**Background**

Small workshops want to hand over dull bench work: gluing, driving screws, light welding and loading machines. They have no room for a fence, so they need a collaborative robot arm that works beside people. A worker teaches it by leading its tool end by hand, and it must yield only while that worker holds a control there. A machine builder with its own metal shop will make 600 a year.

**Goals**

- Carry 2.5 kg at the tool face in any pose, at least 650 mm from the shoulder axis, with the tool at any angle.
- Fold the elbow at least 130 degrees to either side, so that one arm serves left-hand and right-hand stations.
- Turn the tool at least one and a half turns from end to end, for driving screws.
- Move every joint at 150 degrees a second or more, and the tool's own turn at 300.
- Return to a taught point within 0.2 mm.
- If power fails at rest, let no joint drop more than 1.5 degrees.
- Survive a 130 N push at the tool; joints may give way.
- Weigh at most 12.5 kg, so that one person can mount it.
- Let a fitter change failed electronics without separating the links.

**Constraints**

- Bench: four M6 bolts on a 110 mm circle; two opposite 5 mm dowels, 7 mm tall, on a 116 mm circle, 9 degrees from the bolts.
- Tool face: ISO 9409-1-50-4-M6. Grippers have M8 eight-pin plugs; two must connect at once.
- The existing control box gives 48 V DC, 12 A at most, and a data bus through one 8 mm cable.
- IP54, 5 to 40 degrees C; contact with people to ISO/TS 15066.
- Factory cost at most 6,500 euros without the control box.
- The maker cannot cut precision gears or wind motors, and tooling must pay for itself within two years' output.

# The design

**What the shoulder has to hold**

I size the arm for 3 kg, so 30 N, to leave some reserve over the 2.5 kg asked. Reach is 286 mm of upper arm, 344 mm from elbow to wrist centre and 100 mm to the tool face: 730 mm. At the required 650 mm, with the tool in line with the forearm, the elbow is then still bent by about 56 degrees, so the tool can be corrected in every direction. A straight arm cannot move further out. Any tool angle at 650 mm would need the wrist centre 750 mm out, which is 120 mm more arm and more load on the shoulder. That shortfall must go: the upper arm and forearm together need a little more than those 120 mm, or the arm would be straight there, and the shoulder's gear and clutch, the push and the mass must be worked out again.

At full stretch the payload puts 30 N × 0.73 m = 22 N m on the shoulder. The arm's own weight adds about 25 N m by estimate, 47 in all. The elbow sees about 22 N m. A sideways push of 130 N on the upright arm gives 95 N m at the shoulder, in a direction in which no large joint can yield.

**Six axes, with the links side by side**

Any position at any angle takes six joints. An elbow in a fork keeps both links in one plane. With 65 mm tubes folded by 130 degrees, the inner edges cross 32.5 / sin 25° = 77 mm from the pivot, just where the housing and screws must be. So the links lie side by side. The shoulder steps 120 mm out from the base axis and the elbow 112 mm back, which leaves the forearm 8 mm off the base axis.

The wrist steps sideways too, by 93 mm. On a straight forearm, the tool axis would run 93 mm beside the roll axis, and each roll would swing the payload round that circle. I crank the forearm by 93 mm instead. The last three axes then meet in one point, and the control can solve position and angle separately. The crank's sloping face leaves about 100 mm on the axis between the forearm and a tool face that is folded back.

**Gears and motors**

Backlash decides the gear. Five arc minutes in a planetary gear at the shoulder would move the tool by 1 mm, against 0.2 mm allowed. I use bought hollow strain wave units, each with its own crossed roller bearing.

- J1 to J3 take size 17, rated 31 N m with 70 N m peak. Size 14, with a 36 N m peak, could not hold the shoulder's 47.
- J4 only rolls the wrist: about 4 N m at rest, and I allow 10 in all, to speed it up. That is size 14's rating.
- J5 and J6 take size 11, rated 5 N m.

Frameless motors fit round the hollow shafts. J1 and J2 run at 4000 rpm through 120 to 1, which is 200 degrees a second. J3 gives 240, J4 228 and the wrist 360. The shoulder motor could push 2.1 N m × 120 = 252 N m into its gear, so each drive limits its current to the gear's peak. That limit also lets a joint give way, but J3 could still trap a hand at the tool with 70 / 0.444 = 158 N, and J4, with the tool square to its axis, with 36 / 0.1 = 360 N, where ISO/TS 15066 allows 140. Those are the longest levers to the tool face: nearer its axis a joint presses harder, J1 and J2 also pass 140 N within 70 / 140 = 0.5 m of theirs, and the weight of arm and load adds to a downward push. The control must stop the arm sooner, when a motor's current strays from what pose and load need; that threshold must be worked out and measured.

**Holding still without power**

The magnet of a friction brake must overcome the whole clamping spring. A sprung 4 mm pin between the prongs of a 1.5 mm steel wheel needs only a 12 mm solenoid. The drive draws the pin with 48² / 115 = 20 W for 50 ms, then holds it at quarter duty.

With four prongs, a pin that first lands on a prong lets the wheel turn 90 degrees at most, or 0.9 degrees at a 100 to 1 joint. A dead stop at speed would hit the gear, so the wheel slips between two friction linings. At 75 N, friction 0.35 and 9.3 mm mean radius they hold 0.49 N m, or 59 N m at the shoulder. That lies between the load of 47 and the gear's peak of 70. With the cap off, a knob on the pin frees the joint by hand.

**Wires that survive two turns**

Cables outside would catch on people and wind round the tool. The harness therefore runs through a 7 mm sleeve in each joint. A silicone grip at each end confines the twist to a straight 84 to 108 mm long, with one turn each way at most. How often the wires bear it is to be tested. The control sets the limits; there are no hard stops.

**Housings, links and the cost aim**

Each joint sits in a right-angled housing: 90 mm across at J1 and J2, 84 at J3 and J4, 66 in the wrist. Machining these from solid would turn most of the block into chips. Pressure dies are hard to pay back over 1,200 arms. Gravity die casting in A356 suits the volume; it asks for walls of about 3 mm or more, draft, and stock on machined seats.

The upper arm is turned from an A356 casting, 65 mm across with a 3.5 mm wall. The 95 N m push bends the tube at 95,000 / 9,870 = 9.6 MPa. A small strip is screwed into a groove on its side. The forearm is cast round a sand core.

The cost aim also decides how much is shared. All six joints use the same drive board, brake wheel, clutch nut, magnet hub, heat sink and wire guide, so these run at 3,600 a year. Motor supports, carriers, coupling hubs and sleeves are turned aluminium. Brake wheels and washers are laser cut. Caps are moulded PC-ABS.

**Closing the seams and shedding heat**

Nine rubber bands cover the seams, each with a lip against the face opposite. Under the caps lie foam gaskets, or soft rubber in the wrist. Motor heat leaves through the stator support into the housing. The board's transistors sit over an aluminium block that leads their heat the same way.

**Bought parts**

Reducers, motors, solenoids, friction linings, springs, ball bearings, code discs, magnets, thermal pads, M8 sockets, the tool end's switch, cable gland, posts, cap washers and screws are bought.

**Order of assembly**

1. Build each drive on the bench, set its clutch nut and run it.
2. Screw the J2 and J3 housings to the upper arm from inside, and slide their drives in.
3. Add the J1 housing, its drive and the base; then J4 and its hub.
4. Slip the forearm over the hub. Its screws go in radially, because a closed, cranked casting gives no access from inside. The band then covers them.
5. Add J5 and J6, plug the harness into the tool board, and add the tool end. Connect the other wires, then fit gaskets and caps.

**Check against the brief**

- Load: met, sized for 3 kg. J2's 47 N m (43 with 2.5 kg) is above its 31 N m rating though under the 51 its gear bears on average, so constant work at full stretch shortens its life to (31 / 47)³ = 29% of the rated hours. Those must be set against the workshops' duty before release.
- Reach: met with the tool in line, 730 mm. Missed for any tool angle: at 650 mm the tool tilts up to 74 degrees from the line between shoulder and tool face, and any angle is possible only out to 530 mm.
- Elbow: met, 150 degrees each way against 130. Beyond about 135 the control must keep the crank turned away from the upper arm.
- Tool turn: met, two turns against one and a half.
- Speed: met, 200 degrees a second at the slowest joints against 150, and 360 at the tool against 300.
- Return within 0.2 mm: to be tested.
- Power failure at rest: missed. The pin catches within 0.9 degrees by geometry, but J2's clutch has only 59 − 47 = 12 N m left to stop the fall: 0.75 × 59 / 12 = 3.7 degrees without gear friction, against 1.5. J3's, set to 49 N m against a load of 22, lets it drop 0.9 × 49 / 27 = 1.6. The drive board must short the motor's windings to slow the fall, and the drop be worked out again; pin drop and clutch setting are then to be tested.
- Push of 130 N: to be tested; only the upper arm's tube is worked out above, not its ends, the bearings, caps or screwed joints, which must come first.
- Mass: specified as 11 kg against 12.5, but not shown. Reducers and motors take 5.3 kg; the other parts must be added up from their volumes.
- Changing electronics: met for the six drive boards. The cap comes off and the harness is unclamped; then wire guide, magnet hub and the three posts on the board come off, five leads are unsoldered, and the board lifts out. Missed for the tool board, which lies inside the tool flange, so the flange must come off the last joint. Its face must unscrew on its own, with the board on it and slack in the three cables to it, and that seam must be sealed and bear the 130 N push.
- Leading by hand: a key at the tool end works a switch; the control's response is to be tested.
- Bench, tool face, gripper plugs and cable: met, with four M6 holes on 110 mm, a hole and a slot 8 mm deep for the dowels, four M6 threads on 50 mm, two eight-pin M8 sockets and a gland for 8 mm.
- Supply: the drives run on 48 V. The 12 A are missed with all joints at full speed and working torque: 2 × 188 + 105 + 40 + 63 = 584 W before losses, above 576. The control must limit their total power; the current is then to be tested.
- IP54 and temperature: to be tested.
- Contact with people: missed until the control stops the arm sooner; force and pressure on the body are then to be tested.
- Cost: not costed against 6,500 euros, nor the tooling against two years' output; both need quotes before release. Shared parts, gravity dies and bought gears and motors serve it.

Other trade-offs remain. Casting and machining tolerances can put the wrist axes more than 0.1 mm apart, which calibration must take up. The grips close on the harness, so no further wire passes until they are pulled out. The output screws of J2 and J3 lie behind neighbouring drives, so those joints come apart only in reverse order of assembly. The program draws the boards bare; their circuits must be checked before boards are ordered.

The arm that follows still has the five misses above, and each holds up its release.

design.py (build123d, millimetres) builds the pieces and their assembly, and ends with product, the parts list, where each made piece names the folder of its shop programs. Its other words: bodies: what moves as one, the first standing still; joins: how the copies of a body hold; joints: a tree, each at 0 in the pose drawn; couples: gears, screws, belts and cables; cables: drawn only; order: each copy with the way it comes from, and how far; show: about six seconds of the product at work; stands: false if it is held, hung or bolted down; mounted: what a wall, door or bench holds; limbs: a latch, tab or flap that bends as part of its piece; carries: the load of its use; yearly: how many are made in a year; spec: the ratings, loads, sizes and flows of such a product; tolerances: datums, sizes and fits that matter, by piece. Part 1 of 2:

FILE: design.py
"""Six-axis collaborative arm: 3 kg payload, 730 mm reach."""
from dataclasses import dataclass, replace
from math import asin, atan2, copysign, cos, degrees, hypot, radians, sin, tan

from build123d import *


SHOULDER_Z, UPPER_ARM, FOREARM, TOOL = 145, 286, 344, 100
POSE = (40, -30, 83, 24, 95, 233)  # J1 to J6, each about its own axis
TRAVEL = (360, 360, 150, 360, 360, 360)  # each way, limited by the control
PAYLOAD, HAND = 30, 150

# Screws: pitch, clearance hole, head diameter
PITCH = {2: 0.4, 2.5: 0.45, 3: 0.5, 6: 1, 10: 0.75, 16: 1.5}
CLEAR = {2: 2.4, 2.5: 2.9, 3: 3.4, 6: 6.6}
HEAD = {2: 3.8, 2.5: 4.5, 3: 5.5, 6: 10}
SLIM_HEAD = 4.5  # J4's rotor screws have small heads, to pass down the rotor's bore

# Seams between the links
GAP, BAND_T, BAND_EDGE, BAND_STRETCH = 0.5, 2, 0.5, 0.021
LIP_H, LIP_PRESS, LIP_W, LIP_LEAN = 1.6, 0.4, 0.9, 0.8  # a band's lip seals on the face across the seam
SLIP, BOND = 0.08, 0.05  # play on the diameter of each spigot, and of each glued seat
WEB, PILOT, RELIEF = 6, 0.7, 1.5  # the plate on a reducer's output, its centring recess, and room for the input shaft's end
OUT_M, OUT_SCREW, ARM_SCREW = 3, 10, 12
RADIAL_M, RADIAL_SCREW, RADIAL_HEAD, RADIAL_SUNK, HUB_TAP = 3, 10, 5.5, 0.15, 8  # ISO 14581
HUB_PLAY, HUB_SKIRT, HUB_RIM = 0.03, 3, 4  # H7/g6; a skirt round the output screws' heads lengthens each hub's seat
SLEEVE_D, SLEEVE_BORE, SLEEVE_HOLE, SLEEVE_PLAY = 10, 7, 10.1, 0.04

# Caps
SEAL, GASKET_T, GASKET_INSET = 1, 1.5, 0.3  # foam, squeezed by a third when the cap's bosses land on the rim
WRIST_SEAL, WRIST_GASKET_T = 2, 2.5  # soft rubber, squeezed by a fifth and thick enough for the tolerances of the posts' stack
WASHERS = {2: (5, 2.2, 0.3), 2.5: (5, 2.7, 0.5)}  # they seal the cap screws: outside, bore, thickness
CAP_EDGE, CAP_DRAFT = 5, 1
CAP_ANGLE, CAP_NEAR, CAP_POCKET, CAP_BOSS = 150, 7, 5.2, 7.6
RIM_BOSS = 10  # under each cap screw
RIBS, RIB_W, RIB_DRAFT, RIB_PLAY, RIB_DOWN = 6, 1.2, 0.5, 0.25, 5.5  # in the wrist's caps
REGISTER_D, REGISTER_DOWN, REGISTER_ARC, REGISTER_W = 60.6, 6.5, 170, 10  # which takes these ribs

# Inside every joint
SUPPORT_WALL, SUPPORT_FLANGE, COIL_GAP = 2, 2.5, 1
TIP_D, TIP_H = 3, 1  # in the wrist's stator supports, under the tips of the heat sink's screws
CARRIER_LIP, CARRIER_FLOOR, ROTOR_OVER = 2.5, 1.5, 2
NOSE_D, NOSE_PITCH, NOSE_BORE, NOSE_AF, NOSE_H, NOSE_THREAD = 14, 0.75, 11, 12.8, 14, 8.5
BEARING_D, BEARING_W, BEARING_SUNK, BEARING_SHOULDER = 15, 4, 0.2, 13.6  # ball bearing 6700, which steadies the sleeve in the carrier
WHEEL_T, WHEEL_PLAY, WHEEL_GAP, PRONGS, PRONG_W, PRONG_R = 1.5, 0.2, 1, 4, 5, 19
LINING_D, LINING_T, PRESSURE_D, PRESSURE_T = 23, 1, 24, 1  # a lining and a keyed washer on each side of the wheel
SPRINGS = {"Disc spring": (23.7, 14.3, 0.4, 0.6), "Wave washer": (18.6, 15.3, 0.25, 1), "Wrist wave washer": (18.6, 15.3, 0.2, 1)}  # outside, bore, thickness, height as fitted
NUT_D, NUT_H, NUT_AF, NUT_PILOT = 20, 10, 18, 1
PLATE_T, PLATE_GAP, PLATE_BORE, PLATE_SCREW, PLATE_ANGLE = 3, 1, 25, 6, 40
SINK_R, SINK_L, SINK_W, SINK_H, SINK_PITCH, SINK_EAR = 16, 23, 5, 11.25, 28, 3  # the heat sink under the board's half bridges
PAD_T = 1  # its thermal pad, squeezed by a quarter when the board lands on the posts
SOLENOID_D, SOLENOID_H, SOLENOID_M, SOLENOID_PITCH, SOLENOID_ANGLE = 12, 8, 7, 0.75, 90
COIL_OHMS = 115  # the drive draws the brake pin with a pulse of the full 48 V, and holds it at a quarter duty
PIN_D, PIN_R, PIN_STROKE, PIN_TAIL, KNOB_D, KNOB_H, KNOB_Z, KNOB_HOLE = 4, 17.5, 2.5, 2, 6, 3, 21.5, 6.6
LEAD_W, LEAD_ANGLE, LEAD_OVER = 6, 180, 2
POST_M, POST_H, POST_R, POST_STUD, CAP_POST_H, CAP_POST_STUD, POST_AF = 2, 12, 19.5, 3, 8, 5, 4
BOARD_D, BOARD_T, BOARD_HOLE, BOARD_SCREW, BOARD_CLEAR = 46, 1.6, 12, 5, 2.2
TERMINAL_R, TERMINAL_ANGLES, TERMINAL_FRONT, TERMINAL_MOUTH, HARNESS_D = 14.2, (-45, 45), 4.5, 3.5, 3.5
PHASE_PADS, BRAKE_PADS = (20.5, LEAD_ANGLE, 3, 4.6), (20.7, 47, 2, 3.6)  # rows of wire pads: radius, angle, count, pitch
MOTOR_RING, MOTOR_RING_T, READ_R = (26, 16), 0.5, 10.7  # the motor's code disc, and where it is read
OUTPUT_RING, RING_T, RING_GAP = (15, 11), 3, 1
MAGNET_M, MAGNET_PITCH, MAGNET_NECK, MAGNET_RELIEF, MAGNET_FLANGE, MAGNET_AF, MAGNET_HUB_H = 9, 0.5, 8.3, 1, 14, 12, 4.5
GUIDE_T, GUIDE_W, GUIDE_BOSS, GUIDE_FOOT, GUIDE_SOCKET = 1.5, 4, 11, 6.8, 4.8
GRIP_D, GRIP_H, GRIP_BORE, GRIP_FLANGE, GRIP_FLANGE_T = 7.4, 3, 3.2, 9.5, 1

# Base
FOOT_D, FOOT_H, NECK_Z, BASE_WALL, BASE_DRAFT = 128, 12, 66, 4, 1.5
BOLT_CIRCLE, BOLT_M, BOLT_L, BOLT_SEAT, BOLT_POCKET = 110, 6, 20, 13, 19
FOOT_WALL, FOOT_WALL_H = 7.5, 21
DOWEL_D, DOWEL_H, DOWEL_SLOT, DOWEL_CIRCLE, DOWEL_ANGLE = 5, 8, 7, 116, 36  # a hole 5 H7 and a slot for the bench's dowels ISO 8734
COVER_D, COVER_W, COVER_MIDDLE, COVER_ROUND, COVER_T, COVER_SUNK, COVER_PLAY = 120, 59, 99, 5, 1.5, 4, 0.3  # under the base
COVER_CIRCLE, COVER_M, COVER_SCREW, COVER_TAP, COVER_GASKET_T, COVER_SEAL = 92, 2.5, 6, 5, 1, 0.8
GLAND_M, GLAND_Z, GLAND_LEAN, GLAND_FACE, GLAND_SUNK, GLAND_WALL, CABLE_D = 16, 32, 19, 23, 1.5, 7.5, 8  # at the back

# Upper arm
TUBE_D, TUBE_WALL, COLLAR, FLARE, ARM_BORE, ARM_TAP = 65, 3.5, 7, 9, 28, 7
STRIP_AT, STRIP_L, STRIP_W, STRIP_T, STRIP_SUNK, STRIP_PITCH, STRIP_M, STRIP_SCREW, STRIP_TAP = 183, 52, 6, 1, 2.5, 15, 2.5, 5, 4.7

# Forearm: rows of (distance along J4, inner side, outer side, half width, fullness)
CRANK_ROWS = ((50, -42, 42, 42, 2), (66, -41.5, 42.5, 41.5, 2), (82, -40.5, 47, 38, 2.2), (98, -39, 57, 33.5, 2.6), (114, -37.5, 71, 30.5, 3.1), (130, -36.5, 86, 29, 3.4), (146, -36.5, 101, 28.5, 3.4),
              (162, -36.5, 113.5, 28.5, 3.4), (178, -36.5, 120.5, 28.5, 3.4), (194, -36.5, 122.5, 28.5, 3.4), (210, -36.5, 123, 28.5, 3.4), (226, -36.5, 123, 28.5, 3.4), (242, -36.5, 123, 28.5, 3.4), (258, -36.5, 123, 28.5, 3.4))
CRANK_AT, CRANK_SLOPE, CRANK_CROWN, CRANK_EDGE, CRANK_WALL = 141, 41, 80, 6, 4  # the crowned face that looks toward the wrist
CRANK_ROOM_END = 230  # the crank's hollow stops short of its rounded corner, and the neck's goes on
# Its neck: rows of (distance along J4, middle, half length, half width, slope)
NECK_ROWS = ((200, 83, 37, 24, 41), (220, 91, 29, 25, 37), (239, 93.5, 26.5, 25.5, 23), (258, 93.5, 27, 27, 7), (278, 93, 30, 30, 0), (299, 93, 33, 33, 0))
NECK_BORE, NECK_LEAD_IN = 40, 0.5
NECK_FIT = [-0.01, 0.02]  # on the spigot as drawn: 54 g7, in the wrist housing's H7

# Tool flange: ISO 9409-1-50-4-M6
TOOL_D, TOOL_RIM, TOOL_RIM_H, TOOL_RECESS, TOOL_RECESS_H, TOOL_RECESS_R = 64, 63, 6, 31.5, 10, 4
TOOL_CIRCLE, TOOL_M, TOOL_TAP, TOOL_PIN, TOOL_PIN_H, TOOL_PIN_ANGLE = 50, 6, 8, 6, 6, -45
TOOL_ROOM, TOOL_FLOOR, TOOL_POST_H, TOOL_POST_R = 50, 15, 5, 18  # the posts' threads lie 6 clear of the wall
BUTTON_Z, BUTTON_ANGLE, BUTTON_L, BUTTON_W, BUTTON_PROUD = 23, -54, 26, 6, 0.8
BUTTON_SKIN, BUTTON_RIM, BUTTON_BACK, BUTTON_RIB, BUTTON_GAP = 1, 1.5, 23.1, (12, 2.4), 0.3
TOOL_PLUG_X, TOOL_PLUG_H, TOOL_SOCKET_X, SOCKET_PLUG_H = 2.5, 8.8, (-3.5, -8.5), 4.5  # plugs on the tool board
SWITCH_R, SWITCH_TIP, SWITCH, SWITCH_TRAVEL = 23.2, 2.1, (3.5, 3.5, 1.4), 0.2  # the side switch behind the button: its tip's radius, and reach from its pads' middle
SOCKET_Z, SOCKET_ANGLES, SOCKET_M, SOCKET_FACE, SOCKET_SEAT = 31, (160, 200), 10, 14, 31


@dataclass(frozen=True)
class Size:
    """One size of joint. Its origin is where barrel and branch cross; z points to the cap, x along the branch."""
    name: str
    # housing: radius, wall, barrel's and branch's length to the seam band, the band's width, blend in the corner
    r: float; wall: float; front: float; branch: float; band: float; blend: float
    # rim: how far under the crossing, its slope away from the branch and toward it
    drop: float; far: float; near: float
    # cap: wall; middle, radius and tilt of its top; its screws, their seats' height, and how far the far ones stand in from the outside
    cap_wall: float; top: tuple; top_r: float; tilt: float; cap_m: float; cap_l: float; cap_seat: float; cap_far: float
    # hollow strain wave unit
    frame: int; ratio: int; rated: float; peak: float; work: float; grams: tuple  # work: N m for arm and payload at full stretch, and a margin to speed them up
    body: float; depth: float; flange: float; flange_t: float; circle: float; bolts: int; bolt_m: float; bolt_l: float; phase: float
    out_z: float; out_d: float; out_circle: float; out_bolts: int
    in_z: float; in_d: float; in_circle: float; in_bolts: int; in_m: float; in_l: float; in_grip: float; shaft: float; bore: float
    # frameless motor, and the spring of the brake's clutch
    stator: float; stack: float; coil: float; coil_rim: float; stator_bore: float; rotor_bore: float; torque: float; rpm: int; motor_grams: tuple; spring: str
    # how far the stator stands under the rotor's middle, where its windings reach in under the brake wheel
    stator_low: float = 0
    # coupling hub with radial screws under the band
    hub: float = 0; radial_at: float = 0; radials: int = 0

    before = property(lambda j: ELBOW if j is MIDDLE else j)  # the size whose output the branch takes
    span = property(lambda j: j.before.front + j.before.band + j.branch)  # from one joint's crossing to the next
    end = property(lambda j: -j.front - GAP)  # where the next link begins
    seat = property(lambda j: -j.front + GAP + j.bolt_m + j.flange_t)  # the reducer flange's inner face
    ledge = property(lambda j: j.seat + SUPPORT_FLANGE)
    ledge_top = property(lambda j: j.seat - j.flange_t + j.bolt_l + GAP)
    face = property(lambda j: j.seat - j.out_z)  # the output face
    back = property(lambda j: j.face - WEB - HUB_SKIRT)  # of the hub
    web = property(lambda j: j.span + j.before.face - WEB)  # the inside of the branch's end
    cap_tap = property(lambda j: j.cap_l - j.cap_seat + 1)
    support_r = property(lambda j: j.body / 2 + SUPPORT_WALL)
    input_z = property(lambda j: j.seat + j.in_z)
    stack_z = property(lambda j: j.input_z + CARRIER_FLOOR + ROTOR_OVER)
    stator_z = property(lambda j: j.stack_z - j.stator_low)
    stator_top = property(lambda j: j.stator_z + j.stack)
    stop_d = property(lambda j: j.stator - 2 * (j.coil_rim - COIL_GAP))  # the bore of the shoulder that the stator lies against
    head_z = property(lambda j: j.input_z + j.in_l - j.in_grip)  # the rotor screws' seat
    wheel_z = property(lambda j: j.stack_z + j.stack + j.coil + WHEEL_GAP)
    nose_z = property(lambda j: j.wheel_z - LINING_T - PRESSURE_T)  # the clutch's seat on the carrier
    plate_z = property(lambda j: j.wheel_z + WHEEL_T + PLATE_GAP)
    board_z = property(lambda j: j.plate_z + PLATE_T + POST_H)
    magnet_z = property(lambda j: j.board_z + BOARD_T + RING_GAP)  # the sleeve's shoulder
    sleeve_top = property(lambda j: j.magnet_z + MAGNET_HUB_H)
    guide_z = property(lambda j: j.board_z + BOARD_T + CAP_POST_H + GUIDE_T)  # the wire guide's top
    plate_screw_r = property(lambda j: j.body / 2 - 0.4)


LARGE = Size("Large", r=45, wall=3.5, front=61, branch=53, band=6, blend=9, drop=0.5, far=45, near=45, cap_wall=2.5, top=(-4.5, 52), top_r=41, tilt=18, cap_m=2.5, cap_l=16, cap_seat=10, cap_far=5.6,
             frame=17, ratio=120, rated=31, peak=70, work=54, grams=(680, 200, 110), body=64, depth=28.5, flange=84, flange_t=7, circle=74, bolts=12, bolt_m=3, bolt_l=16, phase=15,
             out_z=20, out_d=54, out_circle=40, out_bolts=12, in_z=35.5, in_d=32, in_circle=25.5, in_bolts=6, in_m=3, in_l=20, in_grip=4, shaft=24, bore=19,
             stator=60, stack=15, coil=4.5, coil_rim=1.8, stator_bore=43, rotor_bore=33, torque=0.75, rpm=4000, motor_grams=(102, 76, 73), spring="Disc spring")
ELBOW = replace(LARGE, name="Elbow", r=42, wall=3, front=55, branch=50, band=7, blend=10, far=43.5, near=43.5, top=(-4.5, 47), top_r=34, cap_l=12, cap_seat=7.5, cap_far=4.8,
                ratio=100, work=25, grams=(650, 200, 110), flange=80, in_l=16, stack=10, torque=0.5, motor_grams=(68, 70, 54))
MIDDLE = replace(ELBOW, name="Middle", band=9, frame=14, rated=10, peak=36, work=10, grams=(483, 142, 74), body=54, depth=26, flange=74, circle=64, bolts=8, phase=0,
                 out_z=19, out_d=45, out_circle=34, out_bolts=8, in_z=32.5, in_d=27, in_circle=20.5, in_l=20, shaft=18, bore=14,
                 stator=50, stack=14, coil=4, coil_rim=1.6, stator_bore=35, rotor_bore=26, torque=0.42, rpm=3800, motor_grams=(69, 43, 49), spring="Wave washer",
                 stator_low=1, hub=70, radial_at=5.7, radials=12)
SMALL = Size("Small", r=33, wall=3, front=46, branch=35, band=12, blend=4, drop=3, far=4, near=51, cap_wall=2, top=(-1.5, 42), top_r=25, tilt=0, cap_m=POST_M, cap_l=8, cap_seat=3, cap_far=0,
             frame=11, ratio=100, rated=5, peak=11, work=5, grams=(230, 60, 40), body=46, depth=20, flange=61, flange_t=6, circle=56, bolts=6, bolt_m=2.5, bolt_l=14, phase=30,
             out_z=11.5, out_d=38, out_circle=28, out_bolts=6, in_z=25.5, in_d=24, in_circle=19, in_bolts=4, in_m=2, in_l=16, in_grip=3.5, shaft=16, bore=12,
             stator=42, stack=10, coil=3.5, coil_rim=1.5, stator_bore=30, rotor_bore=23, torque=0.16, rpm=6000, motor_grams=(45, 20, 24), spring="Wrist wave washer",
             stator_low=1, hub=54, radial_at=5.5, radials=8)
# At full stretch and payload J2 bears 47 N m and J3 22; their units bear 51 as a running average.
# Each drive limits its current to its gear's peak torque: there the joint gives way, and the control stops the arm
SIZES = (LARGE, LARGE, ELBOW, MIDDLE, SMALL, SMALL)
SHARED = {"Elbow cap": "Middle cap", "Elbow gasket": "Middle gasket", "Elbow brake plate": "Large brake plate"}
BASE_WEB, COVER_Z = SHOULDER_Z + LARGE.face - WEB, COVER_SUNK - COVER_SEAL - COVER_T
NECK_COLLAR, NECK_NOSE, NECK_SPIGOT = FOREARM - SMALL.branch - SMALL.band, FOREARM - SMALL.span - SMALL.back, SMALL.hub - HUB_PLAY
TOOL_BOARD_Z = -TOOL + TOOL_FLOOR + TOOL_POST_H

UP, DOWN = (Align.CENTER, Align.CENTER, Align.MIN), (Align.CENTER, Align.CENTER, Align.MAX)
OVER = Rot(180, 0, 0)
BENCH = Pos(0, 0, BOLT_L - FOOT_H)  # the top of the steel plate that the bolts go into
SWAP = Location(Plane(origin=(0, 0, 0), x_dir=(0, 0, 1), z_dir=(1, 0, 0)))  # barrel for branch


def turned(*corners):
    """A solid of revolution about z from (radius, z) corners; a third number rounds the corner."""
    with BuildPart() as solid:
        with BuildSketch(Plane.XZ) as section:
            with BuildLine():
                Polyline([corner[:2] for corner in corners], close=True)
            make_face()
            for r, z, rounding in [corner for corner in corners if corner[2:] > (0,)]:
                fillet(section.vertices().sort_by_distance((r, z))[0], rounding)
        revolve(axis=Axis.Z)
    return solid.part


def ring(outer, inner, low, high):
    return turned((inner / 2, low), (outer / 2, low), (outer / 2, high), (inner / 2, high))


def around(diameter, count, z, start=0):
    """Places on a bolt circle."""
    return [Rot(0, 0, start + 360 * k / count) * Pos(diameter / 2, 0, z) for k in range(count)]


def radial(r, z, angle):
    """A place on a round wall, its z pointing outward."""
    return Rot(0, 0, angle) * Pos(r, 0, z) * Rot(0, 90, 0)


def bore(places, diameter, depth):
    """Holes that run down from each place."""
    with Locations(*places):
        Cylinder(diameter / 2, depth, align=DOWN, mode=Mode.SUBTRACT)


def tap(places, m, depth):
    """Blind tapped holes, drilled three pitches deeper."""
    bore(places, m, depth)
    bore(places, m - PITCH[m], depth + 3 * PITCH[m])


def flats(across, low, high):
    """Two flats on a round piece."""
    with Locations((0, 0, high)), GridLocations(0, 2 * across, 1, 2):
        Box(2 * across, across, high - low, align=DOWN, mode=Mode.SUBTRACT)


# Couplings, in the frame of the joint that drives them
def flange_bolts(j, z):
    return around(j.circle, j.bolts, z, j.phase)


def output_bolts(j, z):
    return around(j.out_circle, j.out_bolts, z)


def radial_screws(j, r):
    return [radial(r, -j.front - j.radial_at, (k + 0.5) * 360 / j.radials) for k in range(j.radials)]


def band_step(j):
    return ring(2 * j.r + 4, 2 * (j.r - BAND_T), -j.front - j.band, -j.front)


def output_seat(j):
    """What is cut from a plate that is screwed to the reducer's output."""
    with BuildPart() as cut:
        add(turned((0, j.face - WEB - 1), (SLEEVE_HOLE / 2, j.face - WEB - 1), (SLEEVE_HOLE / 2, j.face - RELIEF), (j.shaft / 2 + 1, j.face - RELIEF),
                   (j.shaft / 2 + 1, j.face), (j.out_d / 2, j.face), (j.out_d / 2, j.face + 1), (0, j.face + 1)))
        with Locations(*output_bolts(j, j.face)):
            Cylinder(CLEAR[OUT_M] / 2, WEB + 1, align=DOWN)
    return cut.part


def output_cup(j):
    """The end of a link that takes a reducer's output: band step, cup and seat."""
    with BuildPart() as cut:
        add(ring(2 * j.r - 10, 0, j.face + PILOT, -j.front))
        add([band_step(j), output_seat(j)])
    return cut.part


def hub_socket(j):
    """The end of a link that slips over a hub and takes countersunk screws under its band."""
    with BuildPart() as cut:
        add([band_step(j), ring(j.hub, 0, j.back, -j.front)])
        sink = (RADIAL_HEAD - CLEAR[RADIAL_M]) / 2 + RADIAL_SUNK + 1
        with Locations(*radial_screws(j, j.r - BAND_T + 1)):
            Cone(CLEAR[RADIAL_M] / 2, CLEAR[RADIAL_M] / 2 + sink, sink, align=DOWN)
            Cylinder(CLEAR[RADIAL_M] / 2, j.r - j.hub / 2 + 1, align=DOWN)
    return cut.part


def on_branch(j):
    """The frame of the joint before, seen from a housing."""
    return Pos(j.span, 0, 0) * SWAP


# Housings, caps and seals
def elbow(r, down, out, floor=0):
    """Barrel and branch, mitred together."""
    with BuildPart() as solid:
        for place, length, side in ((Rot(0, 0, 180), down, -1), (SWAP * OVER, out, 1)):
            leg = place * turned((0, -length), (r, -length, floor), (r, 2 * r), (0, 2 * r))
            add(leg.split(Plane((0, 0, 0), z_dir=(side, 0, side))))
    return solid.part


def rim_planes(j):
    return [Plane(Pos(0, 0, -j.drop) * Rot(0, -slope, 0)) for slope in (j.far, j.near)]


def above_rim(j):
    """All that lies on the cap's side of the rim."""
    far, near = [plane.from_local_coords((x, 0, 0)) for plane, x in zip(rim_planes(j), (-150, 150))]
    with BuildPart() as room:
        with BuildSketch(Plane.XZ):
            with BuildLine():
                Polyline((far.X, far.Z), (0, -j.drop), (near.X, near.Z), (far.X, near.Z), close=True)
            make_face()
        extrude(amount=100, both=True)
    return room.part


def cap_pull(j):
    return Rot(0, -j.tilt, 0)

def cap_screws(j):
    """Where the cap's screws meet the rim; in the wrist they go through the wire guide into the board's posts."""
    if j is SMALL:
        return [Pos(post.position) for post in around(2 * POST_R, 3, j.guide_z)]
    x, y = (j.r - j.cap_far) * cos(radians(CAP_ANGLE)), (j.r - j.cap_far) * sin(radians(CAP_ANGLE))
    return [Pos(u, v, u * tan(radians(j.far)) - j.drop) * cap_pull(j) for u, v in ((x, y), (x, -y), ((j.r - CAP_NEAR) / tan(radians(j.near)), 0))]

def housing_skin(j, stock=0):
    with BuildPart() as skin:
        add(elbow(j.r, j.front + stock, j.span + j.end + stock))
        add(above_rim(j), mode=Mode.SUBTRACT)
        fillet(skin.edges().filter_by(lambda e: all(abs((e @ t).X + (e @ t).Z) < 0.01 for t in (0.3, 0.5)) and (e @ 0.5).X > 1), j.blend)  # the mitre
    return skin.part


def housing_room(j, stock=0):
    """The cored hollow."""
    web = j.r - 1.5 if j is SMALL else j.web - 1
    with BuildPart() as room:
        add(elbow(j.r - j.wall, -j.ledge_top, web, floor=2))
        if j is not SMALL:
            for place in cap_screws(j)[:2]:
                with Locations((place.position.X, place.position.Y, 0)):
                    Cylinder(RIM_BOSS / 2, 3 * j.r, mode=Mode.SUBTRACT)
            with Locations((cap_screws(j)[2].position.X - RIM_BOSS / 2 + 1.5, 0, j.r - CAP_NEAR - 11)):
                Box(j.r, RIM_BOSS, j.r, align=(Align.MIN, Align.CENTER, Align.MIN), mode=Mode.SUBTRACT)
        add(ring(2 * (j.support_r - stock), 0, -j.front - 2 * stock, j.ledge_top + 14))
    return room.part


def register_arc():
    return Edge.make_circle((REGISTER_D - REGISTER_W) / 2, start_angle=180 - REGISTER_ARC / 2, end_angle=180 + REGISTER_ARC / 2)


def register(j):
    """Milled inside the rim's far half, for the ribs of the wrist's cap."""
    with BuildPart() as cut:
        with BuildSketch(Plane.XY.offset(-j.drop - REGISTER_DOWN)):
            SlotArc(register_arc(), REGISTER_W)
        extrude(amount=2 * REGISTER_DOWN)
    return cut.part


def make_housing(j):
    with BuildPart() as housing:
        add(housing_skin(j))
        add(housing_room(j), mode=Mode.SUBTRACT)
        add(ring(j.flange + 0.4, 0, -j.front, j.ledge), mode=Mode.SUBTRACT)  # takes the reducer's flange
        bore(flange_bolts(j, j.ledge_top + 1), j.bolt_m, j.ledge_top + 1 - j.ledge)
        if j is SMALL:
            add(on_branch(j) * hub_socket(j), mode=Mode.SUBTRACT)
            bore([on_branch(j) * Pos(0, 0, j.end)], j.hub - 2 * HUB_RIM, j.r)
            add(register(j), mode=Mode.SUBTRACT)
        else:
            add(on_branch(j) * output_cup(j.before), mode=Mode.SUBTRACT)
            bore([SWAP * Pos(0, 0, j.web)], j.before.out_circle + 7, 1.5)  # faced for the screw heads
            for place in cap_screws(j):
                tap([place * Pos(0, 0, 1)], j.cap_m, j.cap_tap + 1)
    return housing.part


def rim_halves(j, inset):
    """The rim's outline, on the side away from the branch and on the branch."""
    far, near = rim_planes(j)
    r = j.r - inset
    return [(far, r / cos(radians(j.far)), r, -1), (near, (j.r + j.drop) / sin(radians(j.near)) - 1.15 * inset, r, 1)]


def half_wire(plane, length, width, side):
    arc = Edge.make_ellipse(length, width, plane, 180 - 90 * side - 180, 180 - 90 * side)
    return Wire([arc, Edge.make_line(arc @ 1, arc @ 0)])


def cap_body(j, inset=0):
    top = Plane(Pos(j.top[0], 0, j.top[1]) * cap_pull(j) * Pos(0, 0, -inset))
    with BuildPart() as body:
        for plane, length, width, side in rim_halves(j, inset):
            add(Solid.make_loft([half_wire(plane, length, width, side), half_wire(top, j.top_r - inset, j.top_r - inset, side)], ruled=True))
        fillet(body.faces().filter_by(top).sort_by(Axis.Z)[-1].edges(), CAP_EDGE - inset)
    return body.part


def seal_way(j):
    slope = radians((j.far + j.near) / 2)
    return Vector(-sin(slope), 0, cos(slope)) / cos(radians((j.near - j.far) / 2))


def seal_lift(j, more=0):
    return Pos(Vector(0, 0, WRIST_SEAL + more) if j is SMALL else seal_way(j) * (SEAL + more))


def above_seal(j, more=0):
    """The cap's side of the squeezed gasket."""
    return seal_lift(j, more) * above_rim(j)


def rim_ring(j, outer, inner, thick):
    with BuildPart() as band:
        for inset, mode in ((outer, Mode.ADD), (inner, Mode.SUBTRACT)):
            for half in rim_halves(j, inset):
                add(Solid.extrude(Face(half_wire(*half)), seal_way(j) * thick), mode=mode)
    return band.part


def make_gasket(j):
    """Drawn as thick as it is before it is squeezed; the wrist's gasket continues its cap's wall."""
    if j is not SMALL:
        return rim_ring(j, GASKET_INSET, GASKET_INSET + j.wall, GASKET_T)
    with BuildPart() as gasket:
        add(cap_body(j))
        add([cap_body(j, j.cap_wall + GASKET_INSET), above_seal(j, WRIST_GASKET_T - WRIST_SEAL)], mode=Mode.SUBTRACT)
    return gasket.part


def cap_ribs(j):
    """They stand between the stator support and the housing's register, so that a knock on the cap passes the posts by."""
    with BuildPart() as ribs:
        with BuildSketch(Plane.XY.offset(-j.drop - RIB_DOWN)):
            with PolarLocations(j.support_r + RIB_PLAY, RIBS, 90 + 90 / RIBS, 180):
                Rectangle(10, RIB_W, align=(Align.MIN, Align.CENTER))
        extrude(amount=j.top[1] + 10, taper=-RIB_DRAFT)
    return ribs.part


def cap_room(j):
    """The cap's hollow, less its bosses and ribs."""
    with BuildPart() as room:
        add(cap_body(j, j.cap_wall))
        for place in cap_screws(j):
            turn = degrees(atan2(place.position.Y, place.position.X))
            for width, low in ((CAP_BOSS, 0),) if j is SMALL else ((CAP_BOSS, j.cap_seat - 2), (CAP_BOSS - 1.6, -8)):
                with BuildSketch(place * Pos(0, 0, low) * Rot(0, 0, turn)):
                    with Locations((6, 0)):
                        SlotCenterToCenter(12, width)
                extrude(amount=45, taper=-CAP_DRAFT, mode=Mode.SUBTRACT)
        if j is SMALL:
            add(cap_ribs(j), mode=Mode.SUBTRACT)
    return room.part


def cap_pockets(j):
    """The sunk seats and holes of the cap's screws."""
    seat, r, hole = j.cap_seat, CAP_POCKET / 2, CLEAR[j.cap_m] / 2
    return [place * turned((0, -3), (hole, -3), (hole + 0.1, seat), (r, seat), (r + 0.5, seat + 30), (0, seat + 30)) for place in cap_screws(j)]


def make_cap(j):
    with BuildPart() as cap:
        add(cap_body(j))
        add([cap_room(j), *cap_pockets(j)], mode=Mode.SUBTRACT)
        if j is SMALL:  # room for the gasket, and the ribs' ends that pass it
            add(above_seal(j), mode=Mode.INTERSECT)
            r, low = (REGISTER_D - RIB_PLAY) / 2, -j.drop - RIB_DOWN
            add(cap_ribs(j) & turned((0, low), (r - 0.1, low), (r, 0), (0, 0)))
        else:
            add(rim_ring(j, -2, GASKET_INSET + j.wall + 0.2, SEAL), mode=Mode.SUBTRACT)
    return cap.part


def make_band(j):
    """Drawn as moulded, before it is stretched on and its lip is bent back."""
    inner, low, tip = (j.r - BAND_T) * (1 - BAND_STRETCH), -j.front - j.band, -j.front + LIP_PRESS
    lip = [(inner + LIP_W, tip - LIP_H), (inner + LIP_LEAN + LIP_W, tip), (inner + LIP_LEAN, tip), (inner, tip - LIP_H)]
    return turned((inner, low), (j.r, low, BAND_EDGE), (j.r, j.end, BAND_EDGE), *lip)


# Base and links
def gland_place():
    r = FOOT_D / 2 - (FOOT_D / 2 - LARGE.r) * (GLAND_Z - FOOT_H) / (NECK_Z - FOOT_H)
    return radial(r, GLAND_Z, 90) * Rot(0, -GLAND_LEAN, 0) * Pos(0, 0, -GLAND_SUNK)


def base_bolts(z):
    return around(BOLT_CIRCLE, 4, z, 45)


def bolt_pockets(grow=0):
    """Four rounded corners, open to the outside."""
    size = FOOT_D / 2
    with BuildSketch() as pockets:
        middle = BOLT_CIRCLE / 2 * cos(radians(45)) - BOLT_POCKET / 2 + size / 2
        with GridLocations(2 * middle, 2 * middle, 2, 2):
            RectangleRounded(size + 2 * grow, size + 2 * grow, BOLT_POCKET / 2 + grow)
    return pockets.sketch


def base_room(stock=0):
    """The hollow under the base."""
    j, inside, lean = LARGE, FOOT_D / 2 - FOOT_WALL, tan(radians(BASE_DRAFT))
    with BuildPart() as room:
        add(turned((0, -stock), (inside + lean * stock, -stock), (inside - lean * FOOT_WALL_H, FOOT_WALL_H), (j.r - BASE_WALL - 2, BASE_WEB - 1, 3), (0, BASE_WEB - 1)))
        extrude(Pos(0, 0, -3) * bolt_pockets(BASE_WALL - 0.8), BASE_WEB + 3, taper=-BASE_DRAFT, mode=Mode.SUBTRACT)
        split(bisect_by=Plane(gland_place() * Pos(0, 0, GLAND_SUNK - GLAND_WALL)), keep=Keep.BOTTOM)
    return room.part


def base_skin(stock=0):
    j, top, lean = LARGE, SHOULDER_Z + LARGE.end + stock, tan(radians(BASE_DRAFT))
    with BuildPart() as skin:
        add(turned((0, -stock), (FOOT_D / 2 + lean * stock, -stock), (FOOT_D / 2 - lean * FOOT_H, FOOT_H), (j.r + 0.2, NECK_Z, 30), (j.r + 0.2 - lean * (top - NECK_Z), top), (0, top)))
        pockets = extrude(Pos(0, 0, FOOT_H + 1) * bolt_pockets(), top, taper=-BASE_DRAFT, mode=Mode.PRIVATE)
        add([pocket.fillet(2, pocket.faces().sort_by(Axis.Z)[0].edges()) for pocket in pockets.solids()], mode=Mode.SUBTRACT)
    return skin.part


def dowel_places():
    return around(DOWEL_CIRCLE, 2, 0, DOWEL_ANGLE)


def dowel_slot():
    with BuildSketch(dowel_places()[1]) as slot:
        SlotOverall(DOWEL_SLOT, DOWEL_D)
    return slot.sketch


def cover_screws(z):
    return around(COVER_CIRCLE, 4, z, 45)


def cover_outline(play=0):
    """A cross between the pads of the bolts."""
    with BuildSketch() as outline:
        with PolarLocations(0, 2, 0, 180):
            Rectangle(FOOT_D, COVER_W - 2 * play)
        Circle(COVER_D / 2 - play, mode=Mode.INTERSECT)
        Circle(COVER_MIDDLE / 2 - play)
        fillet(outline.vertices().filter_by(lambda v: abs(v.Y) > 1), COVER_ROUND)
    return outline.sketch


def make_cover(thick):
    """The base's cover, or its gasket."""
    with BuildPart() as cover:
        extrude(cover_outline(COVER_PLAY), thick)
        bore(cover_screws(thick), CLEAR[COVER_M], thick)
    return cover.part


def make_base():
    j, joint = LARGE, Pos(0, 0, SHOULDER_Z)
    with BuildPart() as base:
        add(base_skin())
        add(base_room(), mode=Mode.SUBTRACT)
        add(joint * output_cup(j), mode=Mode.SUBTRACT)
        bore([joint * Pos(0, 0, j.face - WEB)], j.out_circle + 7, 1.5)
        bore(base_bolts(FOOT_H + 1), BOLT_SEAT, 1)
        bore(base_bolts(FOOT_H), CLEAR[BOLT_M], FOOT_H)
        bore([gland_place() * Pos(0, 0, 5)], GLAND_FACE, 5)
        bore([gland_place()], GLAND_M, GLAND_WALL + 2)
        extrude(cover_outline(), COVER_SUNK, mode=Mode.SUBTRACT)
        tap([place * OVER for place in cover_screws(COVER_SUNK)], COVER_M, COVER_TAP)
        bore([dowel_places()[0] * OVER], DOWEL_D, DOWEL_H)
        extrude(dowel_slot(), DOWEL_H, mode=Mode.SUBTRACT)
    return base.part


def arm_end(j):
    """Outer and inner corners of one end of the upper arm, measured from its joint's axis."""
    collar, nose, spigot, r = j.branch + j.band, j.span + j.face, (j.out_d - SLIP) / 2, TUBE_D / 2
    outer = [(spigot, nose), (spigot, collar), (j.r - 0.5, collar), (j.r - 0.5, collar + COLLAR), (r, collar + COLLAR + FLARE, 4)]
    inner = [(ARM_BORE / 2, nose), (ARM_BORE / 2, collar + 2), (j.r - 9, collar + 5, 2), (r - TUBE_WALL, collar + COLLAR + FLARE - 2, 6)]
    return outer, inner


def both_ends(low, high):
    """A line of corners along the upper arm, from the shoulder's end to the elbow's."""
    return [*low, *[(r, UPPER_ARM - z, *rounding) for r, z, *rounding in high[::-1]]]


def strip_pad():
    """Behind the strip, so that its screws' holes stay blind."""
    return radial(TUBE_D / 2 - 2, STRIP_AT, 180) * Box(STRIP_L + 8, STRIP_W + 6, 8, align=DOWN, mode=Mode.PRIVATE)


def strip_screws(r):
    return [radial(r, STRIP_AT + k * STRIP_PITCH, 180) for k in (-1, 0, 1)]


def arm_ends():
    """The frames of a joint that would drive each end, as the housings' branches see them."""
    return [Pos(0, 0, LARGE.span), Pos(0, 0, UPPER_ARM - ELBOW.span) * OVER]


def make_upper_arm():
    (low_out, low_in), (high_out, high_in) = arm_end(LARGE), arm_end(ELBOW)
    with BuildPart() as arm:
        add([turned(*both_ends(low_out, high_out), *both_ends(low_in, high_in)[::-1]), strip_pad()])
        with BuildSketch(radial(TUBE_D / 2 - STRIP_SUNK, STRIP_AT, 180)):
            SlotOverall(STRIP_L, STRIP_W)
        extrude(amount=STRIP_SUNK, mode=Mode.SUBTRACT)
        tap(strip_screws(TUBE_D / 2 - STRIP_SUNK), STRIP_M, STRIP_TAP)
        for j, end in zip((LARGE, ELBOW), arm_ends()):
            tap([end * place * OVER for place in output_bolts(j, j.face)], OUT_M, ARM_TAP)
    return arm.part


def make_strip():
    with BuildPart() as strip:
        with BuildSketch():
            SlotOverall(STRIP_L - 0.4, STRIP_W - 0.4)
            with GridLocations(STRIP_PITCH, 0, 3, 1):
                Circle(CLEAR[STRIP_M] / 2, mode=Mode.SUBTRACT)
        extrude(amount=STRIP_T)
    return strip.part


def crank_body(inset=0):
    """The forearm between its two round ends; z runs along J4 toward the wrist."""
    sections = []
    for k, (z, inner, outer, half, n) in enumerate(CRANK_ROWS):
        before, after = CRANK_ROWS[max(k - 1, 0)], CRANK_ROWS[min(k + 1, len(CRANK_ROWS) - 1)]
        inner, outer = inner + inset, outer - inset * hypot(1, (after[2] - before[2]) / (after[0] - before[0]))
        full = lambda v: copysign(abs(v) ** (2 / n), v)
        turns = [radians(a) for a in range(0, 360, 15)]
        points = [((inner + outer) / 2 - (outer - inner) / 2 * full(round(cos(t), 9)), (half - inset) * full(round(sin(t), 9)), z) for t in turns]
        sections.append(Wire([Edge.make_spline(points, periodic=True, parameters=range(25))]))
    with BuildPart() as body:
        add(Solid.make_loft(sections))
        with Locations(Pos(0, 0, CRANK_AT) * Rot(0, -CRANK_SLOPE, 0) * Pos(0, 0, -CRANK_CROWN)):
            Cylinder(CRANK_CROWN - inset, 500, rotation=(0, 90, 0), mode=Mode.INTERSECT)
        if not inset:
            fillet(body.faces().filter_by(GeomType.CYLINDER)[0].edges(), CRANK_EDGE)
    return body.part


def neck_body(inset=0):
    planes = [Plane(Pos(x, 0, z - 1.5 * inset * (slope > 0)) * Rot(0, -slope, 0)) for z, x, _, _, slope in NECK_ROWS]
    return Solid.make_loft([Wire([Edge.make_ellipse((length - inset) / cos(radians(slope)), width - inset, plane)]) for plane, (_, _, length, width, slope) in zip(planes, NECK_ROWS)])


def forearm_room(stock=0):
    """The cored hollow."""
    j, w = MIDDLE, SMALL
    with BuildPart() as room:
        add(crank_body(CRANK_WALL))
        split(bisect_by=Plane.XY.offset(CRANK_ROOM_END), keep=Keep.BOTTOM)
        add(neck_body(CRANK_WALL))
        split(bisect_by=Plane.XY.offset(CRANK_WALL - j.back))
        split(bisect_by=Plane.XY.offset(NECK_COLLAR - 5), keep=Keep.BOTTOM)
        add(ring(j.hub - 2 * HUB_RIM, 0, j.front - 20 * stock, CRANK_WALL - j.back + 1))
        add(Pos(w.span, 0, 0) * ring(NECK_BORE, 0, NECK_COLLAR - 6, NECK_NOSE + 20 * stock))
    return room.part


def neck_joint():
    """The frame of a joint that would drive the forearm's wrist end, as the housing's branch sees it."""
    return Pos(SMALL.span, 0, FOREARM - SMALL.span) * OVER


def make_forearm():
    j, w, r = MIDDLE, SMALL, NECK_SPIGOT / 2
    with BuildPart() as arm:
        add([crank_body(), neck_body()])
        split(bisect_by=Plane.XY.offset(-j.end))
        split(bisect_by=Plane.XY.offset(NECK_COLLAR), keep=Keep.BOTTOM)
        add(Pos(w.span, 0, 0) * turned((0, NECK_COLLAR), (r, NECK_COLLAR), (r, NECK_NOSE - NECK_LEAD_IN), (r - NECK_LEAD_IN, NECK_NOSE), (0, NECK_NOSE)))  # spigot
        add([forearm_room(), OVER * hub_socket(j)], mode=Mode.SUBTRACT)
        bore([neck_joint() * place for place in radial_screws(w, w.hub / 2)], RADIAL_M, 9)
    return arm.part


def make_hub(j):
    """Screwed to a reducer's output, it takes the next link's radial screws."""
    r, skirt = (j.hub - HUB_PLAY) / 2, j.hub / 2 - HUB_RIM
    with BuildPart() as hub:
        add(turned((0, j.face - WEB), (skirt, j.face - WEB), (skirt, j.back), (r - 0.5, j.back), (r, j.back + 0.5), (r, j.end),
                   (j.body / 2 + GAP, j.end), (j.body / 2 + GAP, j.face + PILOT), (0, j.face + PILOT)))
        add(output_seat(j), mode=Mode.SUBTRACT)
        tap(radial_screws(j, j.hub / 2), RADIAL_M, HUB_TAP)
    return hub.part


# The tool end, in the frame of J6
def button_place(r):
    return radial(r, BUTTON_Z - TOOL, BUTTON_ANGLE)


def socket_places():
    return [radial(SOCKET_SEAT, SOCKET_Z - TOOL, angle) for angle in SOCKET_ANGLES]


def tool_posts(z):
    return around(2 * TOOL_POST_R, 3, z)

def make_tool_flange():
    j, face = SMALL, -TOOL
    with BuildPart() as flange:
        add(turned((0, face + TOOL_RECESS_H), (TOOL_RECESS / 2, face + TOOL_RECESS_H, TOOL_RECESS_R), (TOOL_RECESS / 2, face + 0.8), (TOOL_RECESS / 2 + 0.8, face),
                   (TOOL_RIM / 2 - 1, face), (TOOL_RIM / 2, face + 1), (TOOL_RIM / 2, face + TOOL_RIM_H), (TOOL_D / 2, face + TOOL_RIM_H + 0.5),
                   (TOOL_D / 2, j.end), (TOOL_ROOM / 2, j.end), (TOOL_ROOM / 2, face + TOOL_FLOOR), (0, face + TOOL_FLOOR)))
        add(hub_socket(j), mode=Mode.SUBTRACT)
        tap([place * OVER for place in around(TOOL_CIRCLE, 4, face)], TOOL_M, TOOL_TAP)
        bore([place * OVER for place in around(TOOL_CIRCLE, 1, face, TOOL_PIN_ANGLE)], TOOL_PIN, TOOL_PIN_H)
        tap(tool_posts(face + TOOL_FLOOR), POST_M, POST_STUD + 1)
        with BuildSketch(button_place(TOOL_D / 2)):
            SlotOverall(BUTTON_L, BUTTON_W, rotation=90)
        extrude(amount=-12, mode=Mode.SUBTRACT)
        bore([place * Pos(0, 0, 2) for place in socket_places()], SOCKET_FACE, 2)
        bore(socket_places(), SOCKET_M, 9)
    return flange.part

def button_layer(length, width, inner, outer):
    """An oblong that follows the tool flange's wall between two radii; x points outward."""
    with BuildPart() as layer:
        with BuildSketch(Plane.YZ):
            SlotOverall(length, width)
        extrude(amount=TOOL_D)
        add(ring(2 * outer, 2 * inner, -width, width), mode=Mode.INTERSECT)
    return layer.part


def button_hollow():
    with BuildPart() as hollow:
        add(button_layer(BUTTON_L - 2 * BUTTON_SKIN, BUTTON_W - 2 * BUTTON_SKIN, 15, TOOL_D / 2 + BUTTON_PROUD - BUTTON_SKIN))
        add(button_layer(*BUTTON_RIB, SWITCH_R + BUTTON_GAP, TOOL_D / 2 + BUTTON_PROUD), mode=Mode.SUBTRACT)  # the rib that presses the switch
    return hollow.part


def make_button():
    with BuildPart() as button:
        add(button_layer(BUTTON_L - 0.1, BUTTON_W - 0.1, TOOL_ROOM / 2, TOOL_D / 2 + BUTTON_PROUD))
        add(button_layer(BUTTON_L + 2 * BUTTON_RIM, BUTTON_W + 2 * BUTTON_RIM, BUTTON_BACK, TOOL_ROOM / 2))  # rim between the wall and the board's edge
        add(button_hollow(), mode=Mode.SUBTRACT)
    return button.part


def wire_pads(r, angle, count, pitch):
    return [Rot(0, 0, angle) * Pos(r, pitch * (k - (count - 1) / 2)) for k in range(count)]


def make_board(drive=True):
    """The bare drive board, with holes for the sleeve and the brake's knob, or the tool board."""
    with BuildPart() as board:
        add(ring(BOARD_D, BOARD_HOLE * drive, 0, BOARD_T))
        bore(around(2 * POST_R, 3, BOARD_T) if drive else tool_posts(BOARD_T), BOARD_CLEAR, BOARD_T)
        if drive:
            bore([pin_place(BOARD_T)], KNOB_HOLE, BOARD_T)
    return board.part


# The drive inside each housing
def plate_screws(j, z):
    return around(2 * j.plate_screw_r, 3, z, PLATE_ANGLE)


def input_bolts(j, z):
    return around(j.in_circle, j.in_bolts, z)


def pin_place(z):
    return Rot(0, 0, SOLENOID_ANGLE) * Pos(PIN_R, 0, z)


def solenoid_place(j):
    return pin_place(j.plate_z + PLATE_T)


def sink_place(z):
    """Between the code disc and the motor's leads; x runs along the heat sink."""
    return Rot(0, 0, LEAD_ANGLE) * Pos(SINK_R, 0, z) * Rot(0, 0, 90)


def sink_screws(z):
    return around(SINK_PITCH, 2, z)


def sink_threads(z):
    return [sink_place(z) * spot for spot in sink_screws(0)]


def lead_notch(j):
    """Where the motor's leads pass the brake wheel."""
    with BuildPart() as notch:
        with BuildSketch(Plane(Rot(0, 0, LEAD_ANGLE) * Pos(j.support_r, 0, j.stator_top + LEAD_OVER))):
            SlotOverall(17, LEAD_W)
        extrude(amount=20)
    return notch.part


def make_support(j):
    """Holds the stator in line with the reducer, and leads its heat to the housing."""
    r, stop = j.support_r - SLIP / 2, j.stator_top
    with BuildPart() as support:
        add(turned((j.body / 2, j.seat), (j.flange / 2, j.seat), (j.flange / 2, j.ledge), (r, j.ledge), (r, j.plate_z - 0.5), (r - 0.5, j.plate_z), (j.stop_d / 2, j.plate_z),
                   (j.stop_d / 2, stop), ((j.stator + BOND) / 2, stop), ((j.stator + BOND) / 2, j.seat + j.depth + 1), (j.body / 2, j.seat + j.depth + 1)))
        bore(flange_bolts(j, j.ledge), CLEAR[j.bolt_m], SUPPORT_FLANGE)
        tap(plate_screws(j, j.plate_z), POST_M, PLATE_SCREW - PLATE_T + 1)
        add(lead_notch(j), mode=Mode.SUBTRACT)
        if j is SMALL:
            bore(sink_threads(j.plate_z), TIP_D, TIP_H)
    return support.part


def carrier_outside(j):
    """The clutch's nose, the rotor's seat and the lip, from the top down."""
    low, shoulder = j.input_z - CARRIER_LIP, j.input_z + CARRIER_FLOOR
    lip, rotor, nose = j.in_d / 2 + 2, (j.rotor_bore - BOND) / 2, NOSE_D / 2
    return [(nose - 0.5, j.nose_z + NOSE_H), (nose, j.nose_z + NOSE_H - 0.5), (nose, j.nose_z), (rotor, j.nose_z), (rotor, shoulder), (lip, shoulder), (lip, low)]


def carrier_inside(j):
    """Recess for the reducer's input, and seat and shoulder of the bearing, from the lip up."""
    seat, shoulder = (BEARING_D + BOND) / 2, j.input_z + BEARING_SUNK + BEARING_W
    return [(j.in_d / 2, j.input_z - CARRIER_LIP), (j.in_d / 2, j.input_z), (seat, j.input_z), (seat, shoulder), (BEARING_SHOULDER / 2, shoulder), (BEARING_SHOULDER / 2, shoulder + GAP)]


def head_slot(j):
    """Width of the slots in which the rotor screws' heads lie, under the clutch."""
    return 2 * j.in_m


def make_carrier(j):
    """Carries the rotor and the brake's clutch on the reducer's input."""
    outside, inside = carrier_outside(j), carrier_inside(j)
    with BuildPart() as carrier:
        add(turned(*outside, *inside, (NOSE_BORE / 2, inside[-1][1]), (NOSE_BORE / 2, outside[0][1])))
        flats(NOSE_AF, j.nose_z, j.nose_z + NOSE_H)
        with BuildSketch(Plane.XY.offset(j.head_z)):
            with PolarLocations(j.in_circle / 2 + 5, j.in_bolts):
                SlotCenterToCenter(10, head_slot(j))
        extrude(amount=j.nose_z - j.head_z, mode=Mode.SUBTRACT)
        bore(input_bolts(j, j.head_z), j.in_m + 0.2, j.head_z - j.input_z)
    return carrier.part


def make_brake_wheel():
    """Thin and small, so that it strikes the pin lightly. It lies between two linings, and slips if the pin drops in at speed."""
    with BuildPart() as wheel:
        with BuildSketch() as outline:
            Circle(LINING_D / 2)
            with PolarLocations(PRONG_R / 2, PRONGS):
                Rectangle(PRONG_R, PRONG_W)
            fillet(outline.vertices(), 1)
            Circle((NOSE_D + WHEEL_PLAY) / 2, mode=Mode.SUBTRACT)
        extrude(amount=WHEEL_T)
    return wheel.part


def make_pressure_washer():
    """The carrier's flats turn it, so that only the linings slip."""
    with BuildPart() as washer:
        with BuildSketch():
            Circle((NOSE_D + WHEEL_PLAY) / 2)
            Rectangle(PRESSURE_D, NOSE_AF + WHEEL_PLAY, mode=Mode.INTERSECT)
        hole = extrude(amount=PRESSURE_T, mode=Mode.PRIVATE)
        add(ring(PRESSURE_D, 0, 0, PRESSURE_T))
        add(hole, mode=Mode.SUBTRACT)
    return washer.part


def make_clutch_nut():
    """It carries the motor's code disc. It is set, with threadlocker, until the joint slips under its gear's peak torque:
    at 59 N m in J1 and J2, 49 in J3, 16 in J4 and 8 in the wrist (75, 25 and 13 N on linings of friction 0.35)."""
    with BuildPart() as nut:
        add([ring(NUT_D, NOSE_D, 0, NUT_H), ring(MOTOR_RING[1] - BOND, NOSE_D, NUT_H, NUT_H + NUT_PILOT)])
        flats(NUT_AF, NUT_H / 2, NUT_H)
    return nut.part


def plate_outline(j):
    with BuildSketch() as outline:
        Circle(j.support_r - 0.2)
        Circle(PLATE_BORE / 2, mode=Mode.SUBTRACT)
        with PolarLocations(j.support_r, 1, LEAD_ANGLE):
            SlotOverall(10, LEAD_W + 2, mode=Mode.SUBTRACT)
    return outline.sketch


def plate_threads():
    """For the posts and the heat sink."""
    return around(2 * POST_R, 3, PLATE_T) + sink_threads(PLATE_T)


def make_brake_plate(j):
    with BuildPart() as plate:
        extrude(plate_outline(j), PLATE_T)
        bore(plate_screws(j, PLATE_T), POST_M + 0.2, PLATE_T)
        bore(plate_threads(), POST_M, PLATE_T)
        bore([pin_place(PLATE_T)], SOLENOID_M, PLATE_T)
    return plate.part


def sink_outline():
    with BuildSketch() as outline:
        SlotCenterToCenter(SINK_PITCH, SINK_W)
    return outline.sketch


def make_heat_sink():
    """Leads the heat of the half bridges into the brake plate, and so through the stator support into the housing. Its foot is set on thermal paste."""
    with BuildPart() as sink:
        extrude(sink_outline(), SINK_EAR)
        Box(SINK_L, SINK_W, SINK_H, align=UP)
        bore(sink_screws(SINK_EAR), CLEAR[POST_M], SINK_EAR)
    return sink.part


def make_sleeve(j):
    """Turns with the output: it lines the wire way, and its threaded end takes the magnet hub."""
    r, end, neck, low = (SLEEVE_D - SLEEVE_PLAY) / 2, MAGNET_M / 2, MAGNET_NECK / 2, j.face - WEB
    return turned((SLEEVE_BORE / 2, low), (r, low), (r, j.magnet_z), (neck, j.magnet_z), (neck, j.magnet_z + MAGNET_RELIEF), (end, j.magnet_z + MAGNET_RELIEF),
                  (end, j.sleeve_top - end + neck), (neck, j.sleeve_top), (SLEEVE_BORE / 2, j.sleeve_top))


def make_magnet_hub():
    """It carries the output's encoder ring. Once it is unscrewed, the board lifts off and the link draws its sleeve out of the drive."""
    with BuildPart() as hub:
        add([ring(OUTPUT_RING[1] - BOND, MAGNET_M, 0, RING_T), ring(MAGNET_FLANGE, MAGNET_M, RING_T, MAGNET_HUB_H)])
        flats(MAGNET_AF, RING_T, MAGNET_HUB_H)
    return hub.part


def make_wire_guide():
    """Stands on the posts and holds a wire grip over the sleeve's mouth."""
    with BuildPart() as guide:
        with BuildSketch():
            with PolarLocations(POST_R / 2, 3):
                Rectangle(POST_R, GUIDE_W)
        extrude(amount=-GUIDE_T)
        Cylinder(GUIDE_BOSS / 2, GRIP_H, align=DOWN)
        with PolarLocations(POST_R, 3):
            Cylinder(GUIDE_FOOT / 2, GRIP_H, align=DOWN)
        bore([Pos()], SLEEVE_BORE, GRIP_H)
        bore(around(2 * POST_R, 3, 0), CLEAR[POST_M], GRIP_H)
        bore(around(2 * POST_R, 3, -GUIDE_T), GUIDE_SOCKET, GRIP_H)
    return guide.part


def make_wire_grip():
    """Pushed into the guide and into the sleeve's foot, it clamps the harness and keeps it off the metal. Drawn as moulded."""
    r, hole, flange = GRIP_D / 2, GRIP_BORE / 2, GRIP_FLANGE / 2
    return turned((hole, -GRIP_H, 0.5), (r - 0.4, -GRIP_H), (r, -GRIP_H + 0.6), (r, 0), (flange, 0), (flange, GRIP_FLANGE_T), (hole, GRIP_FLANGE_T, 2))


# Bought parts
def make_reducer_housing(j):
    with BuildPart() as case:
        add(turned((j.shaft / 2 + 0.45, j.seat + j.depth), (j.body / 2 - 0.8, j.seat + j.depth), (j.body / 2, j.seat + j.depth - 0.8), (j.body / 2, j.seat), (j.flange / 2, j.seat), (j.flange / 2, j.seat - j.flange_t),
                   (j.body / 2, j.seat - j.flange_t), (j.body / 2, j.face + 1), (j.out_d / 2 + 0.45, j.face + 1), (j.out_d / 2 + 0.45, j.seat - 2), (j.shaft / 2 + 0.45, j.seat - 2)))
        bore(flange_bolts(j, j.seat), j.bolt_m + 0.5, j.flange_t)
    return case.part


def make_reducer_output(j):
    with BuildPart() as disc:
        add(ring(j.out_d, j.shaft + 0.9, j.face, j.seat - 2.3))
        bore([place * OVER for place in output_bolts(j, j.face)], OUT_M, 1.5 * OUT_M)
    return disc.part


def make_reducer_input(j):
    with BuildPart() as shaft:
        add([ring(j.shaft, j.bore, j.face - 1, j.input_z), ring(j.in_d, j.bore, j.seat + j.depth + 0.4, j.input_z)])
        bore(input_bolts(j, j.input_z), j.in_m, 4.5)
    return shaft.part


def make_stator(j):
    return ring(j.stator, j.stator_bore, j.stator_z, j.stator_top)


def make_windings(j):
    outer, inner = j.stator - 2 * j.coil_rim, j.stator_bore + 2.6
    with BuildPart() as windings:
        add([ring(outer, inner, z, z + j.coil) for z in (j.stator_z - j.coil, j.stator_top)])
        ends = windings.edges().filter_by(GeomType.CIRCLE).group_by(Axis.Z)
        chamfer(ends[0] + ends[-1], 1)
    return windings.part


def make_rotor(j):
    return ring(j.stator_bore - 1.2, j.rotor_bore, j.stack_z - ROTOR_OVER, j.stack_z + j.stack + ROTOR_OVER)
